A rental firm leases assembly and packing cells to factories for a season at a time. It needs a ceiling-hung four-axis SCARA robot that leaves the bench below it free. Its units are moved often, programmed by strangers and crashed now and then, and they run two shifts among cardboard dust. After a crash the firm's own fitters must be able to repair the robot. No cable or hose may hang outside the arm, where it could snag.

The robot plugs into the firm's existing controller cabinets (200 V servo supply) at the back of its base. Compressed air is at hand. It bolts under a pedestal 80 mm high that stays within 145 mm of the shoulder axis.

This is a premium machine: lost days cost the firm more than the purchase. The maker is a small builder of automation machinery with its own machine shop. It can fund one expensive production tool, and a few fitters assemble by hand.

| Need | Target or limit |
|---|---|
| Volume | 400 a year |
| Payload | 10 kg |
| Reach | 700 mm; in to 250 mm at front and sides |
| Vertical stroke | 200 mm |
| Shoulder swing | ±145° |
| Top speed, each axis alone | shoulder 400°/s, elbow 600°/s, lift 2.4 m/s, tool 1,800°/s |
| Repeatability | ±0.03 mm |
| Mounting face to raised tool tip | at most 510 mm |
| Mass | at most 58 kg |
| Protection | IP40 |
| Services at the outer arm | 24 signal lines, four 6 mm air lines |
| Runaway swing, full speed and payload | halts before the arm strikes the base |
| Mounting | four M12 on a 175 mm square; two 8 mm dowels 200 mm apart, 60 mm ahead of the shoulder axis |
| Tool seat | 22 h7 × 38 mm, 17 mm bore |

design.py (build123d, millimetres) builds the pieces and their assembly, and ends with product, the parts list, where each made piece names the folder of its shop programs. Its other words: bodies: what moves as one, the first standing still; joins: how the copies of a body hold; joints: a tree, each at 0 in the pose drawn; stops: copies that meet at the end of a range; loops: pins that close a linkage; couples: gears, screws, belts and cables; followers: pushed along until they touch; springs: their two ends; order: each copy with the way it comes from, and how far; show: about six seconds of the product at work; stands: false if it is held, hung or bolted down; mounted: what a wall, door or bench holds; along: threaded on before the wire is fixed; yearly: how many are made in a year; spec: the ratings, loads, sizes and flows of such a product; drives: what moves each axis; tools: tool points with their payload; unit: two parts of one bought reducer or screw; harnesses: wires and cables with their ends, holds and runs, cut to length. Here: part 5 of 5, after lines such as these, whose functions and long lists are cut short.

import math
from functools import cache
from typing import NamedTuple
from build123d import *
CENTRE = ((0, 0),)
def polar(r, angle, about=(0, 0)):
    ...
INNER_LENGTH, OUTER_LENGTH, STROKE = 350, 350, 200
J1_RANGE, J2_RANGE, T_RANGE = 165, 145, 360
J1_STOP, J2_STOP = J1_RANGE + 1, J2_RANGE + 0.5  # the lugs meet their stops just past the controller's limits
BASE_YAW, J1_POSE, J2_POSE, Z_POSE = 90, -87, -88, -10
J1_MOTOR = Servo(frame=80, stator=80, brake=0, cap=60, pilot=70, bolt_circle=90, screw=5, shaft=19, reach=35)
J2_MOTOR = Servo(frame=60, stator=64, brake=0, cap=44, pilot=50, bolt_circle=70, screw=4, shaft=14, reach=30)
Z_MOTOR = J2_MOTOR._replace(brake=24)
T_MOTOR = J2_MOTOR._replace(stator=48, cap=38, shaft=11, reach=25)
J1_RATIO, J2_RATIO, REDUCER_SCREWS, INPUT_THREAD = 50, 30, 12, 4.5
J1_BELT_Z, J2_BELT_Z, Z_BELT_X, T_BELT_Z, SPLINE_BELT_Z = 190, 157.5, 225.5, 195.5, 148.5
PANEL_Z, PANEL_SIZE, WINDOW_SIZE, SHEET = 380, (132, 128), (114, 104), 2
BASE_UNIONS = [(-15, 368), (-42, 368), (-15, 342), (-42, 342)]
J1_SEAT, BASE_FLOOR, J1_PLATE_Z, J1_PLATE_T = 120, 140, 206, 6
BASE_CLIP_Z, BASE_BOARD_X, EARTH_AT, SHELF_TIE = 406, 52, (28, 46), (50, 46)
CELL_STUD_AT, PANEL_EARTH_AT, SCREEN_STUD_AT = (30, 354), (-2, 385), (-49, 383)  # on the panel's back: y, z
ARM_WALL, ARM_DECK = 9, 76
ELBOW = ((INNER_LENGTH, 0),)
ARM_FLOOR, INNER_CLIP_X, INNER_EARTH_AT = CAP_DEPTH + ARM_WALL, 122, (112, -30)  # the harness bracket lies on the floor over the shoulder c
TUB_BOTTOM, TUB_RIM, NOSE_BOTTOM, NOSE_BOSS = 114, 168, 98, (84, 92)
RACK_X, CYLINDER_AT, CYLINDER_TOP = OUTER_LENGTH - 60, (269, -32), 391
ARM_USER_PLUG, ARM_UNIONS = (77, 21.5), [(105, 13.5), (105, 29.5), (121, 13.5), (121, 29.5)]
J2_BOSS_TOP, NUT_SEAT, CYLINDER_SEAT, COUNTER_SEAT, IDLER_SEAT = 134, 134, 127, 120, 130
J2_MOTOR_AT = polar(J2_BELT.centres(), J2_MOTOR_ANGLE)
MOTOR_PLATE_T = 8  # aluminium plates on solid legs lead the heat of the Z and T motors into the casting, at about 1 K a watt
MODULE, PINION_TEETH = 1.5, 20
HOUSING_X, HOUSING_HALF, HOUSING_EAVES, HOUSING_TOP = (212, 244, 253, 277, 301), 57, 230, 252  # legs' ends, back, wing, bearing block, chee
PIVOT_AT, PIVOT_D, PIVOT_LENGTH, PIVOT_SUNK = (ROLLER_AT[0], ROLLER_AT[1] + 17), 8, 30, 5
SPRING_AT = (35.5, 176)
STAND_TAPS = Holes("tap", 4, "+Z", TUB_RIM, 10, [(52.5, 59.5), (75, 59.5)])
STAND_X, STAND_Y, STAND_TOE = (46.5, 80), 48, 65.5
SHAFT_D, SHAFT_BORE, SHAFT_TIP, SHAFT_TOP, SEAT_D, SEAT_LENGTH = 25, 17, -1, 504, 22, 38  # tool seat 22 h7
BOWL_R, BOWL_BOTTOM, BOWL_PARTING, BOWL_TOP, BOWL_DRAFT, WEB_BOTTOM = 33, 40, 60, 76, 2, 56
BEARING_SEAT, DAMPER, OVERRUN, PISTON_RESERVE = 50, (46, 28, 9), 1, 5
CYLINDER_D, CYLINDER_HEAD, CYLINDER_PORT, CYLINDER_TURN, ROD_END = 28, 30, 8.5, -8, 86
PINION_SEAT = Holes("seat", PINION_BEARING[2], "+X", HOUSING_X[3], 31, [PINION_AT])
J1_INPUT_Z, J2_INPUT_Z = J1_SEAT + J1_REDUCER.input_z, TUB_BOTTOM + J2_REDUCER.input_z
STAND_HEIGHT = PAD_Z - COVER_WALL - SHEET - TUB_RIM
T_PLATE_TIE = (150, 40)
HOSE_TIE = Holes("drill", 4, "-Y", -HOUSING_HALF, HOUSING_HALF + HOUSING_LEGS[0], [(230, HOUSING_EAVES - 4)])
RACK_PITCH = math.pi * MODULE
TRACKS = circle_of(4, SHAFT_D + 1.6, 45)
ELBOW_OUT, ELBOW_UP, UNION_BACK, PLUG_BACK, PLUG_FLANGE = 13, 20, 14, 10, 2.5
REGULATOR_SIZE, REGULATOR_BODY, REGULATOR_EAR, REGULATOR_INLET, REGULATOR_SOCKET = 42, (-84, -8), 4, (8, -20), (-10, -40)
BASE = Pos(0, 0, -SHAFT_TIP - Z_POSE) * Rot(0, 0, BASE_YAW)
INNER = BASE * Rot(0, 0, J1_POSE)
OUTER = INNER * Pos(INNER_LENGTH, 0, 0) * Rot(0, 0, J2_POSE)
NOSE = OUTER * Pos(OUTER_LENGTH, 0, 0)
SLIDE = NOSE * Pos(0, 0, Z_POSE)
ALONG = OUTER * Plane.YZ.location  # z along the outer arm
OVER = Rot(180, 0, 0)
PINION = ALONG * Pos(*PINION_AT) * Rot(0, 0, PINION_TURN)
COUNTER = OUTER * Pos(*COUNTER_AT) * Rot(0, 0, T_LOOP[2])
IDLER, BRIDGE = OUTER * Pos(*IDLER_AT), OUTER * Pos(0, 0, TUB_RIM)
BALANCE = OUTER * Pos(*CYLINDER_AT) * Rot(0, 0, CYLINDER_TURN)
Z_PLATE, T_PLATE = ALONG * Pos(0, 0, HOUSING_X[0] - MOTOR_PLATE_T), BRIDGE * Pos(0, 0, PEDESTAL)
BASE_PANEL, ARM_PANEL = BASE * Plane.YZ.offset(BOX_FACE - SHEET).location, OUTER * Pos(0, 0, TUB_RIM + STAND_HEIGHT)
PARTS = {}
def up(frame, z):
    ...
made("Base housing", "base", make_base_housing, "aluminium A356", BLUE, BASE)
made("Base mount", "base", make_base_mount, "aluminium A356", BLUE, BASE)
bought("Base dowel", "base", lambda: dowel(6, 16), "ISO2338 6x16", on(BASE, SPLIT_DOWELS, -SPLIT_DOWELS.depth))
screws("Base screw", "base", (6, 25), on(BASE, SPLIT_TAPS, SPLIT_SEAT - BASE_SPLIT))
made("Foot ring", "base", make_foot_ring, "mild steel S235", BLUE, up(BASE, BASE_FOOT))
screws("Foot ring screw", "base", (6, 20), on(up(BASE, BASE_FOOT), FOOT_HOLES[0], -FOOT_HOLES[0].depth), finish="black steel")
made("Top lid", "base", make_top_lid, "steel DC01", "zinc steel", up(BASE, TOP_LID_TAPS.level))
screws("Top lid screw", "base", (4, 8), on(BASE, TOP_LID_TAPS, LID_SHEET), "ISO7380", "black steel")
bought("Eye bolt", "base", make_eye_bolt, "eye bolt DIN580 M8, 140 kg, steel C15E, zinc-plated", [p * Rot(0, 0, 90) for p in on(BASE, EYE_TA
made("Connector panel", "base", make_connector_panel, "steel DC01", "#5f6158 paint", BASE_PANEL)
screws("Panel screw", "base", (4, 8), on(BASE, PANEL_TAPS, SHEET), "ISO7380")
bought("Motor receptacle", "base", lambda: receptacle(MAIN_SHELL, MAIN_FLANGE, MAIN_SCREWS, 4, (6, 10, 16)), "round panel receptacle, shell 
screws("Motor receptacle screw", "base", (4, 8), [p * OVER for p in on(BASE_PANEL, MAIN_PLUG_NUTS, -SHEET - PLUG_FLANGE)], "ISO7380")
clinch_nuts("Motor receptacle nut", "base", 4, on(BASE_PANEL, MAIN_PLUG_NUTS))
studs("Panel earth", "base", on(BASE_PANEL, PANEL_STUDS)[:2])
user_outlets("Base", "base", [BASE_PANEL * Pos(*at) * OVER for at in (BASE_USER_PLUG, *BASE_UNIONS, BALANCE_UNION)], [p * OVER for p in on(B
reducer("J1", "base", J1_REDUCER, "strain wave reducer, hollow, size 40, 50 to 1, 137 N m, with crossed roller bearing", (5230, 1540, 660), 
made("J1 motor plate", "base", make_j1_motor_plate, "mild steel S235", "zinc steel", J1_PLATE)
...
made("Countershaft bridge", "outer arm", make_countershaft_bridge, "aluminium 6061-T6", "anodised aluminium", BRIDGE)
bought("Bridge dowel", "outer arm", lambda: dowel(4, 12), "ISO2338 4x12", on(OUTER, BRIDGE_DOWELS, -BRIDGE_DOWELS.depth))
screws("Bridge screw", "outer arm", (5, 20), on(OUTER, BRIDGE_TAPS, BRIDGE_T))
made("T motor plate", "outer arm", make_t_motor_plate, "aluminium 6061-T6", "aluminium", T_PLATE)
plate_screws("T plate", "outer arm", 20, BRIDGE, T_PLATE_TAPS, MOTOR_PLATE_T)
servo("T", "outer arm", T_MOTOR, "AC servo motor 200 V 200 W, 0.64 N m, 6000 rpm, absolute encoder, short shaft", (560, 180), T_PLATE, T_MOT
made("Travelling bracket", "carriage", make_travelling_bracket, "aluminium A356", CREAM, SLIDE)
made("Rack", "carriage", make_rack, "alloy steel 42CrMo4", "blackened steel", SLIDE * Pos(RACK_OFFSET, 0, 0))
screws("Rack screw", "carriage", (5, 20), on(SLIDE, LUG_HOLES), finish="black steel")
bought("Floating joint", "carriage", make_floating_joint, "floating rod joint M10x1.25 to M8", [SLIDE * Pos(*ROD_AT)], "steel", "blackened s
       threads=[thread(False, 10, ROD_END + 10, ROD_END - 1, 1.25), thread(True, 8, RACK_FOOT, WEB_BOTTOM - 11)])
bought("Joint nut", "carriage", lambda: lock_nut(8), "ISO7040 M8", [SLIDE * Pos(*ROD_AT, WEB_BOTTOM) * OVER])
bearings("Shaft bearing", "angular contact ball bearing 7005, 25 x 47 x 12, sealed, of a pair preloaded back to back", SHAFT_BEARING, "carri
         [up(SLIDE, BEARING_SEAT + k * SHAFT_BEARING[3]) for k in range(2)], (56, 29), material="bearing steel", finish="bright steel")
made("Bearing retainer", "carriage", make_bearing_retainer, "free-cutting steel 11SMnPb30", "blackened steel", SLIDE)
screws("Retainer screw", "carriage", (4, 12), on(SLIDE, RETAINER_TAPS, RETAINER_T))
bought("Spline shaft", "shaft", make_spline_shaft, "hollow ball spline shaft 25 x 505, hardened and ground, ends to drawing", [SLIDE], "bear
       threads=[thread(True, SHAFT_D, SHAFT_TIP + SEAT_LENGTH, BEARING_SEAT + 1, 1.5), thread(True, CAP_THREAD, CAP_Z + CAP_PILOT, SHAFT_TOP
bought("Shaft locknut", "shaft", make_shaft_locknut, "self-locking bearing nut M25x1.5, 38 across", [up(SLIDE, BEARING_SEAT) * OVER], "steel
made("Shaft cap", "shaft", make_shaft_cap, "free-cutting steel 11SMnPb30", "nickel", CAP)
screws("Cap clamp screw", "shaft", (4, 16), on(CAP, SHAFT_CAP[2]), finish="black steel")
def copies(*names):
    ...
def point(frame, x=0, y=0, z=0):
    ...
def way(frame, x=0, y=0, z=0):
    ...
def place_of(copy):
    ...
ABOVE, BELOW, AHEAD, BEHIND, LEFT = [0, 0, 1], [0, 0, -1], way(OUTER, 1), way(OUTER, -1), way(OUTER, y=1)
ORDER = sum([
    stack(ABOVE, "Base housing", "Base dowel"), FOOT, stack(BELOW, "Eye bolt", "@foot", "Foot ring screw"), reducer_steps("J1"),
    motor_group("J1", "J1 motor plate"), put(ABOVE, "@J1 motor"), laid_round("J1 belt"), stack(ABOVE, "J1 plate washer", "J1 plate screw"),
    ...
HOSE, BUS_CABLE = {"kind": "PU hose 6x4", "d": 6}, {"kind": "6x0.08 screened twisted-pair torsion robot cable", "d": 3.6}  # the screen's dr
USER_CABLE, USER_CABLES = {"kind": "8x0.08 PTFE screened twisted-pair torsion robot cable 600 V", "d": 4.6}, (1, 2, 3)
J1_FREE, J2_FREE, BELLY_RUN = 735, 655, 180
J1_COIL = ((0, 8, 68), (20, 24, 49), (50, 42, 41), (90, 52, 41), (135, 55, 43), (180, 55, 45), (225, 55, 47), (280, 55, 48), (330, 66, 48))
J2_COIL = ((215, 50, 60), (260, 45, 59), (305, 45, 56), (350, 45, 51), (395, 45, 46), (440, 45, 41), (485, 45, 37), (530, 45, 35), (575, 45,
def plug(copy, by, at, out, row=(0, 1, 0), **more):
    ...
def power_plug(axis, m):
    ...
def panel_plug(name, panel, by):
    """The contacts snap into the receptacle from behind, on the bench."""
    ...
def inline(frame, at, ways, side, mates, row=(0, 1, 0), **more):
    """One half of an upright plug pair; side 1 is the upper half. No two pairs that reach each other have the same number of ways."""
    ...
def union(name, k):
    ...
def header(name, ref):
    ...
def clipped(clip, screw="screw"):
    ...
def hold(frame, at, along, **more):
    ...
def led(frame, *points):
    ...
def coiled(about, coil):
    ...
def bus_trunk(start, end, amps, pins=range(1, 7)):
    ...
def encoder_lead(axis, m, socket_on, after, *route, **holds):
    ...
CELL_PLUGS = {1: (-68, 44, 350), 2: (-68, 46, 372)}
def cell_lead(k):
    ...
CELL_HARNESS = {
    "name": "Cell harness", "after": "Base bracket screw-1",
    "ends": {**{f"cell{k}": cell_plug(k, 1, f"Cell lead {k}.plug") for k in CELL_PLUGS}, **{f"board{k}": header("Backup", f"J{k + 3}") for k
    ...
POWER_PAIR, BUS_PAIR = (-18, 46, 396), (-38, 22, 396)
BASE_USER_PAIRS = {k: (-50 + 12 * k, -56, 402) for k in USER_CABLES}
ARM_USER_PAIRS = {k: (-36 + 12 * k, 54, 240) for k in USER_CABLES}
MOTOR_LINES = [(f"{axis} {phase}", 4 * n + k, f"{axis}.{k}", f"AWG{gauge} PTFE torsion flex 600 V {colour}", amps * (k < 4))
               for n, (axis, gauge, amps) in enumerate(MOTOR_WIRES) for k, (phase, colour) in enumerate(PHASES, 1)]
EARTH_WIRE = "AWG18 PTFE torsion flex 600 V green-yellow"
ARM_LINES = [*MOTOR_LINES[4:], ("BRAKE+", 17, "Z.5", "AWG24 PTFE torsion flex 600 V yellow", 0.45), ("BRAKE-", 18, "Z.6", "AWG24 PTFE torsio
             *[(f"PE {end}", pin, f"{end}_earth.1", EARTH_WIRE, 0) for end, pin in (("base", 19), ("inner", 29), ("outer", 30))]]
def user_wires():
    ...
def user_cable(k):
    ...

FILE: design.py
PANEL_HARNESS = {
    "name": "Panel harness", "after": "Panel earth nut-1",
    "ends": {
        "main": panel_plug("Motor receptacle", "Connector panel", "M40 32"),  # shell 44 with power and signal contacts
        "earth": plug("Connector panel-1", "ring M4", (*PANEL_EARTH_AT, SHEET), (0, 1, 0), (0, 0, 1)),
        "power": inline(BASE, POWER_PAIR, 9, -1, "Arm harness.power", after="@connector panel"),
        "bus": inline(BASE, BUS_PAIR, 3, -1, "Bus lead.pair", after="@connector panel"),
        "J1": power_plug("J1", J1_MOTOR) | {"after": "@connector panel"},
        "regulator": plug("Balance regulator-1", "M8 4", (-REGULATOR_SIZE, *REGULATOR_SOCKET), (-1, 0, 0), (0, 0, 1), exit=way(BASE, y=1), after="@connector panel"),
    },
    "holds": {"fork": hold(BASE, (-74, 29, 388), (1, 0, -1))},
    "runs": [
        {"via": ["main", 49, "fork"], "cover": "braid"},
        ["earth", 85, *led(BASE, (-116, -2, 412), (-92, 14, 408)), "fork"],
        {"via": ["fork", 140, *led(BASE, (-52, 34, 350), (-24, 44, 350)), "power"], "cover": "braid"},
        ["fork", 225, *led(BASE, (-62, 10, 345), (-40, 0, 335), (-34, 18, 360)), "bus"],
        {"via": ["fork", 190, *led(BASE, (-44, 40, 340), (-44, 66, 305), (-71, 68, 284)), "J1"], "cover": "tape"},
        {"via": ["fork", 165, *led(BASE, (-52, 24, 345), (-40, 5, 324)), "regulator"], "cover": "tape"},
    ],
    "wires": [
        *[[net, f"main.{pin}", end, wire, amps] for net, pin, end, wire, amps in MOTOR_LINES[:4]],
        *[[net, f"main.{pin}", f"power.{k}", wire, amps] for k, (net, pin, _, wire, amps) in enumerate(ARM_LINES, 1)],
        ["PE panel", "main.28", "earth.1", EARTH_WIRE],
        *[[net, f"main.{23 + k}", f"regulator.{k}", f"AWG26 PTFE 600 V {colour}", amps]
          for k, (net, colour, amps) in enumerate((("+24V", "brown", 0.13), ("SET", "white", 0.02), ("0V", "blue", 0.13), ("MONITOR", "black", 0.02)), 1)],
    ],
    "cables": [bus_trunk("main", "bus", 0.4, (20, 21, 22, 23, 31))],
}
BUS_LEAD = {
    "name": "Bus lead", "after": "Base bracket screw-1",
    "ends": {"pair": inline(BASE, BUS_PAIR, 3, 1, "Panel harness.bus"), "board": header("Backup", "J1")},
    "runs": [["pair", 215, *led(BASE, (-14, 30, 432), (24, 34, 400), (42, 0, 350)), "board"]],
    "cables": [bus_trunk("pair", "board", 0.4, range(1, 6))],
}
BASE_USER_LEAD = {
    "name": "Base user lead", "after": "Panel earth nut-1",
    "ends": {"receptacle": panel_plug("Base user receptacle", "Connector panel", "M23 24"),  # shell 25
             "screens": plug("Connector panel-1", "ring M4", (*SCREEN_STUD_AT, SHEET), (1, 0, 0), (0, 0, 1)),
             **{f"pair{k}": inline(BASE, at, 4 + k, -1, f"Arm harness.user_in{k}", after="@connector panel") for k, at in BASE_USER_PAIRS.items()}},
    "holds": {"fork": hold(BASE, (-64, -52, 384), (1, -0.2, -0.3))},
    "runs": [{"via": ["receptacle", 70, "fork"], "cover": "braid"}, ["screens", 85, *led(BASE, (-112, -24, 384), (-90, -42, 388)), "fork"],
             *[["fork", 40 + 10 * k, *led(BASE, (x - 8, y, z - 24)), f"pair{k}"] for k, (x, y, z) in BASE_USER_PAIRS.items()]],
    "wires": user_wires(),
}
ARM_USER_LEAD = {
    "name": "Arm user lead", "after": "Arm union nut-1",
    "ends": {"receptacle": panel_plug("Arm user receptacle", "User panel", "M23 24"),
             "screens": plug("User panel-1", "ring M4", (*STAND_TAPS.points[0], SHEET - STAND_HEIGHT), (-1, 0, 0), (0, 0, 1), after="User panel screw-1"),
             **{f"pair{k}": inline(OUTER, at, 4 + k, -1, f"Arm harness.user_out{k}", body="outer arm", after="Outer arm clip screw-1") for k, at in ARM_USER_PAIRS.items()}},
    "holds": {"leg": hold(ARM_PANEL, (56, STAND_Y - 3, -22), (1, 0, 0), tie="User panel-1"), "fork": hold(OUTER, (22, 54, 222), (1, 0, 1))},
    "runs": [{"via": ["receptacle", 50, *led(OUTER, (76, 30, 256)), "leg", 55, "fork"], "cover": "braid"}, ["fork", 85, *led(OUTER, (8, 60, 200), (16, 60, 178)), "screens"],
             *[["fork", 78 - 13 * k, *led(OUTER, (x + 8, y, z - 24)), f"pair{k}"] for k, (x, y, z) in ARM_USER_PAIRS.items()]],
    "wires": user_wires(),
}
ARM_HARNESS = {
    "name": "Arm harness", "after": "J2 output screw-1",
    "ends": {
        "power": inline(BASE, POWER_PAIR, 9, 1, "Panel harness.power"),
        **{f"user_in{k}": inline(BASE, at, 4 + k, 1, f"Base user lead.pair{k}") for k, at in BASE_USER_PAIRS.items()},
        **{f"user_out{k}": inline(OUTER, at, 4 + k, 1, f"Arm user lead.pair{k}", body="outer arm") for k, at in ARM_USER_PAIRS.items()},
        "J2": power_plug("J2", J2_MOTOR), "Z": power_plug("Z", Z_MOTOR), "T": power_plug("T", T_MOTOR),
        "base_earth": plug("Base harness bracket-1", "ring M4", (*EARTH_AT, SHEET), (-1, 0, 0), (0, 0, 1)),
        "inner_earth": plug("Inner harness bracket-1", "ring M4", (*INNER_EARTH_AT, SHEET), (1, 0, 0), (0, 0, 1)),
        "outer_earth": plug("Arm harness bracket-1", "ring M4", (*EARTH_AT, SHEET), (-1, 0, 0), (0, 0, 1)),
        "bus_out": header("Backup", "J3"), "hub": header("Encoder hub", "J1"),
        **{f"air_in{k}": union("Base", k) for k in range(1, 6)}, **{f"air_out{k}": union("Arm", k) for k in range(1, 5)},
        "supply": plug("Balance regulator-1", "fitting", (-REGULATOR_SIZE, *REGULATOR_INLET), (-1, 0, 0)),
        "balance": plug("Balance regulator-1", "fitting", (-REGULATOR_SIZE / 2, REGULATOR_INLET[0], REGULATOR_BODY[1]), (0, 0, 1)),
        "cylinder": plug("Cylinder elbow-1", "fitting", (0, ELBOW_UP, ELBOW_OUT), (0, 1, 0), (1, 0, 0)),
    },
    "holds": {
        "base": clipped("Base harness clip"), "belly": clipped("Inner arm clip"), "coil": clipped("Coil clip", "thread lock screw"), "elbow": clipped("Outer arm clip"),
        "stand": hold(OUTER, (72, 39.5, 223), (1, 0, 0), tie="User panel-1"),
        "t_plate": hold(T_PLATE, (*T_PLATE_TIE, MOTOR_PLATE_T + 4.6), (1, 0, 0), tie="T motor plate-1"),
        "leg": hold(OUTER, (HOSE_TIE.points[0][0], -50, HOUSING_EAVES + 3.2), (1, 0, 0), tie="Pinion housing-1"),
        "tube": hold(OUTER, (*polar(CYLINDER_D / 2 + 3.2, -80, CYLINDER_AT), 227), (1, 0.18, -0.6), tie="Balance cylinder-1"),
    },
    "runs": [
        {"via": ["power", 100, *led(BASE, (-10, 24, 436)), "base"], "cover": "braid"},
        ["power", 200, *led(BASE, (-8, 52, 416), (0, 52, 380), (0, 46, 296)), "base_earth"],
        ["bus_out", 205, *led(BASE, (45, 0, 410), (23, 0, 440), (0, 0, 424)), "base"],
        *[[f"user_in{k}", length, *led(BASE, (x / 2, y / 2, 443)), "base"] for (k, (x, y, _)), length in zip(BASE_USER_PAIRS.items(), (110, 100, 94))],
        *[[f"air_in{k}", length, *led(BASE, (-82, y, z + 12), (-58, 0.7 * y, 415), (-22, 0.3 * y, 440)), "base"] for k, (y, z), length in zip(range(1, 5), BASE_UNIONS, (210, 215, 235, 230))],
        ["air_in5", 175, *led(BASE, (-84, 12, 345), (-72, -10, 328), (-60, -30, 345)), "supply"],
        ["balance", 145, *led(BASE, (-4, -44, 410), (-2, -24, 438)), "base"],
        {"via": ["base", J1_FREE, *led(INNER, (0, 0, J1_BELT_Z), (0, 0, ARM_DECK + 20)), *coiled(CENTRE, J1_COIL), "belly"], "cover": "braid"},
        {"via": ["belly", BELLY_RUN, *led(INNER, (190, 20, 49), (245, 41, 58)), "coil"], "cover": "braid"},
        {"via": ["coil", J2_FREE, *coiled(ELBOW, J2_COIL), *led(INNER, (INNER_LENGTH, 0, ARM_DECK + 20), (INNER_LENGTH, 0, J2_BELT_Z)), "elbow"], "cover": "braid"},
        ["belly", 85, *led(INNER, (146, -10, 44), (152, -26, 36)), "inner_earth"],
        ["elbow", 148, *led(OUTER, (-2, -14, 266), (-2, -40, 238), (-2, -44, 195)), "outer_earth"],
        ["elbow", 152, *led(OUTER, (-3, 1, 264), (-25, 4, 278), (-46, 6, 252)), "hub"],
        ["elbow", 86, *led(OUTER, (0, -10, 268), (6, -26, 252)), "J2"],
        *[["elbow", 102, *led(OUTER, (x / 2, y / 2, 280)), f"user_out{k}"] for k, (x, y, _) in ARM_USER_PAIRS.items()],
        ["elbow", 146, *led(OUTER, (6, 8, 274), (24, 26, 268), (40, 35, 232)), "stand"],
        *[["stand", length, *led(OUTER, (x - 8, y + 4, 236)), f"air_out{k}"] for k, (x, y), length in zip(range(1, 5), ARM_UNIONS, (78, 68, 90, 83))],
        ["stand", 80, "t_plate"],
        ["t_plate", 105, *led(OUTER, (180, 25, 226), (188, -10, 246)), "T"],
        ["t_plate", 105, *led(OUTER, (180, 25, 222), (186, -12, 220)), "Z"],
        ["t_plate", 150, *led(OUTER, (186, 26, 228), (196, -10, 236), (204, -42, 236)), "leg"],
        ["leg", 43.5, "tube", 92, *led(OUTER, (294, -42, 196)), "cylinder"],
    ],
    "wires": [[net, f"power.{k}", end, wire, amps] for k, (net, _, end, wire, amps) in enumerate(ARM_LINES, 1)],
    "cables": [
        bus_trunk("bus_out", "hub", 0.3), *map(user_cable, USER_CABLES),
        *[HOSE | {"from": f"air_in{k}", "to": f"air_out{k}"} for k in range(1, 5)], HOSE | {"from": "air_in5", "to": "supply"}, HOSE | {"from": "balance", "to": "cylinder"},
    ],
}
HARNESSES = [
    ARM_HARNESS, PANEL_HARNESS, BUS_LEAD, BASE_USER_LEAD, ARM_USER_LEAD, CELL_HARNESS, *map(cell_lead, CELL_PLUGS),
    encoder_lead("J1", J1_MOTOR, header("Backup", "J2"), "Base bracket screw-1", 140, *led(BASE, (34, 26, 326), (2, 46, 322), (-27, 40, 305))),
    encoder_lead("J2", J2_MOTOR, header("Encoder hub", "J2"), "Arm bracket screw-1", 135, *led(OUTER, (-42, -28, 225), (-5, -42, 251))),
    encoder_lead("Z", Z_MOTOR, header("Encoder hub", "J3"), "Housing screw-1", 150, *led(OUTER, (-42, 24, 216), (-12, 36, 222), (30, 44, 196)), "leg", 92, *led(OUTER, (88, 42, 188), (103, 32, 168)),
                 leg=hold(OUTER, (56, STAND_Y - 2, 191), (1, 0, 0), tie="User panel-1", after="User panel screw-1")),
    encoder_lead("T", T_MOTOR, header("Encoder hub", "J4"), "Arm bracket screw-1", 162, *led(OUTER, (-38, -10, 226), (2, -20, 260)), "cap", 37.5,
                 cap=hold(OUTER, (*J2_MOTOR_AT, 265), (1, 0, 0), by="tape", on="J2 encoder-1")),
]


def hinge(name, parent, frame, body=None, **more):
    return {"name": name, "type": "hinge", "on": parent, "moves": body or name, "at": point(frame), "axis": way(frame, z=1), **more}


def joins(name, other, kind):
    return [[copy, other, kind] for copy in copies(name)]


def belted(follows, drive, wheel, driver, name, **more):
    return {"follows": follows, "drive": drive, "between": copies(wheel, driver), "belt": f"{name}-1", **more}


def swing(j1, j2, t):
    return {"J1": j1 - J1_POSE, "J2": j2 - J2_POSE, "T": t}


CLINCHED = {
    "Connector panel": ("Motor receptacle nut", "Base user receptacle nut", "Panel earth stud", "Cell clip stud"), "User panel": ("Arm user receptacle nut", "Roof nut"),
    "Base harness bracket": ("Backup board post", "Base earth stud", "Regulator nut"), "Arm harness bracket": ("Encoder hub board post", "Outer arm earth stud"),
    "Inner harness bracket": ("Inner bracket nut", "Inner arm earth stud"),
}

product = {
    "name": "Overhead-mount SCARA robot, 700 mm reach",
    "yearly": 400,

    "pieces": {name: item.entry for name, item in PARTS.items()},
    "bodies": {body: copies(*[name for name, item in PARTS.items() if item.body == body]) for body in dict.fromkeys(item.body for item in PARTS.values())},
    "joins": [
        *joins("Base dowel", "Base housing-1", "press"), *joins("Housing dowel", "Outer arm chassis-1", "press"), *joins("Bridge dowel", "Outer arm chassis-1", "press"),
        *joins("Cover insert", "Outer arm cover-1", "press"),  # knurled, and melted in
        *joins("Quill dowel", "Outer arm chassis-1", "press"), ["Quill bearing inner ring-1", "Spline pulley-1", "press"],
        *joins("Pinion bearing inner ring", "Pinion shaft-1", "press"), ["Countershaft bearing inner ring-1", "Countershaft-1", "press"], ["Bridge bearing inner ring-1", "Countershaft-1", "press"],
        ["Circlip-1", "Pinion shaft-1", "snap"], ["Idler circlip-1", "Idler axle-1", "snap"], ["Roller pin-1", "Rack rocker-1", "press"],
        *[join for sheet, names in CLINCHED.items() for name in names for join in joins(name, f"{sheet}-1", "press")],
        *[[pad, bolt, "press"] for pad, bolt in zip(copies("J1 stop pad", "J2 stop pad"), copies("J1 stop bolt", "J2 stop bolt"))],
        *[[cell, clip, "clamp"] for cell, clip in zip(copies("Backup cell"), copies("Cell clip"))],
        ["Base dust cap-1", "Base user receptacle-1", "press"], ["Arm dust cap-1", "Arm user receptacle-1", "press"],
        ["Upper damper-1", "Outer arm chassis-1", "glue"], ["Lower damper-1", "Stop collar-1", "glue"],
        ["Rack collar-1", "Outer arm chassis-1", "glue"], ["Rack collar-2", "Outer arm cover-1", "glue"], ["Cylinder collar-1", "Balance cylinder-1", "press"],
    ],
    "joints": [  # the controller also limits J1 and J2 together: folded behind the base, the outer arm would meet the bulge and the cables
        hinge("J1", "base", up(BASE, J1_SEAT), "inner arm", range=[-J1_RANGE - J1_POSE, J1_RANGE - J1_POSE]),
        hinge("J2", "inner arm", up(OUTER, TUB_BOTTOM), "outer arm", range=[-J2_RANGE - J2_POSE, J2_RANGE - J2_POSE]),
        {"name": "Z", "type": "slide", "on": "outer arm", "moves": "carriage", "at": point(NOSE, z=NUT_SEAT), "axis": ABOVE, "range": [-STROKE - Z_POSE, -Z_POSE]},
        hinge("T", "carriage", up(SLIDE, BOWL_PARTING), "shaft", range=[-T_RANGE, T_RANGE], after={"J1": 0, "J2": 0, "Z": 0}),
        hinge("J1 input", "base", up(BASE, J1_INPUT_Z)), hinge("J1 rotor", "base", place_of("J1 motor rotor-1")),
        hinge("J2 input", "outer arm", up(OUTER, J2_INPUT_Z)), hinge("J2 rotor", "outer arm", place_of("J2 motor rotor-1")),
        hinge("pinion", "outer arm", up(PINION, PINION_SEAT.level)), hinge("Z rotor", "outer arm", place_of("Z motor rotor-1") * OVER),
        hinge("rocker", "outer arm", ALONG * Pos(*PIVOT_AT, RACK_X), range=[-1, 1]), hinge("rack roller", "rocker", RACK_ROLLER),
        hinge("spline nut", "outer arm", up(NOSE, NUT_SEAT)), hinge("idler", "outer arm", up(IDLER, SPLINE_BELT_Z)),
        hinge("countershaft", "outer arm", up(COUNTER, TUB_RIM)), hinge("T rotor", "outer arm", place_of("T motor rotor-1")),
    ],
    "stops": [{"joint": "Z", "at": OVERRUN - Z_POSE, "between": ["Bearing retainer-1", "Upper damper-1"]},
              {"joint": "Z", "at": -STROKE - OVERRUN - Z_POSE, "between": ["Shaft cap-1", "Lower damper-1"]},
              *[{"joint": joint, "at": side * reach - pose, "between": [link, f"{joint} stop pad-{k}"]}
                for joint, reach, pose, link in (("J1", J1_STOP, J1_POSE, "Inner arm-1"), ("J2", J2_STOP, J2_POSE, "Outer arm chassis-1")) for k, side in ((1, 1), (2, -1))]],
    "loops": [{"between": ["shaft", "spline nut"], "type": "slot", "at": point(NOSE, *TRACKS[0], NUT_SEAT), "axis": way(NOSE, *polar(1, 45)), "along": ABOVE}],  # four rows of balls in the shaft's tracks
    "couples": [
        {"follows": "J1 input", "drive": "J1", "ratio": -J1_RATIO, "between": ["J1 wave generator-1", "J1 flexspline output-1"], "unit": True},
        belted("J1 rotor", "J1 input", "J1 motor pulley", "J1 input pulley", "J1 belt"),
        {"follows": "J2 input", "drive": "J2", "ratio": J2_RATIO, "between": ["J2 wave generator-1", "J2 flexspline output-1"], "unit": True},
        belted("J2 rotor", "J2 input", "J2 motor pulley", "J2 input pulley", "J2 belt"),
        {"follows": "pinion", "drive": "Z", "ratio": 360 / (RACK_PITCH * PINION_TEETH), "between": ["Pinion shaft-1", "Rack-1"]},
        {"follows": "rack roller", "drive": "Z", "between": ["Rack roller-1", "Rack-1"], "friction": True},
        belted("Z rotor", "pinion", "Z motor pulley", "Pinion pulley", "Z belt"),
        belted("countershaft", "spline nut", "Small counter pulley", "Spline pulley", "Spline belt"),
        belted("idler", "spline nut", "Idler roller", "Spline pulley", "Spline belt", crossed=True),
        belted("T rotor", "countershaft", "T motor pulley", "Large counter pulley", "T belt"),
    ],
    "followers": [{"joint": "rocker", "between": ["Rack roller-1", "Rack-1"], "toward": -1}],
    "springs": [{"copy": "Mesh spring-1", "from": ["rocker", point(OUTER, RACK_X, *SPRING_AT)], "to": ["outer arm", point(OUTER, RACK_X, SPRING_END, SPRING_AT[1])]}],
    # Each speed is that axis's own top speed. The controller scales its moves to the payload: with 10 kg it keeps the tool under 45 m/s2, and J2 under its peak.
    # J1 then passes a square elbow at 330 degrees a second (74 N m on J2), and J1 and J2 together gain 750 and 1100 degrees a second each second (96 N m).
    "drives": [  # motor torque x ratio x efficiency; the reducers limit the peaks of J1 and J2
        {"joint": "J1", "by": ["J1 motor stator-1", "J1 motor rotor-1"], "rated": 120, "peak": 350, "speed": 450, "brake": False},
        {"joint": "J2", "by": ["J2 motor stator-1", "J2 motor rotor-1"], "rated": 43, "peak": 100, "speed": 667, "brake": False},
        {"joint": "Z", "by": ["Z motor stator-1", "Z motor rotor-1"], "rated": 230, "peak": 680, "speed": 2760, "brake": True},  # the brake holds 400 N; shaft and payload weigh 127
        {"joint": "T", "by": ["T motor stator-1", "T motor rotor-1"], "rated": 7.5, "peak": 22, "speed": 2220, "brake": False},
    ],
    "tools": [{"on": "Spline shaft-1", "at": point(SLIDE, z=SHAFT_TIP), "payload_kg": 10}],
    "harnesses": HARNESSES,
    "order": ORDER,
    "show": [
        {"move": swing(-50, -45, 90), "seconds": 1}, {"move": {"Z": -180}, "seconds": 0.6}, {"move": {"Z": 0}, "seconds": 0.6},
        {"move": swing(-135, 60, -270), "seconds": 1.6}, {"move": {"Z": -180}, "seconds": 0.6}, {"move": {"Z": 0}, "seconds": 0.6},
        {"move": swing(J1_POSE, J2_POSE, 0), "seconds": 1.4},
    ],
    "stands": False,
    "mounted": ["Base mount-1"],
    "spec": {
        "grams": 52000,
        "ip": 40,
        "mates": [["Base mount-1", "holes 175"]],
        "loads": [{"on": "Spline shaft-1", "newtons": 98, "way": BELOW, "at": point(SLIDE, z=SHAFT_TIP)}],
        "flows": [{"of": "air", "bar": 3.5, "in": ARM_HARNESS["ends"]["cylinder"]["at"], "out": point(BALANCE, 9, 0, CYLINDER_SEAT + 20)}],  # from the end of the balance hose
    },
}
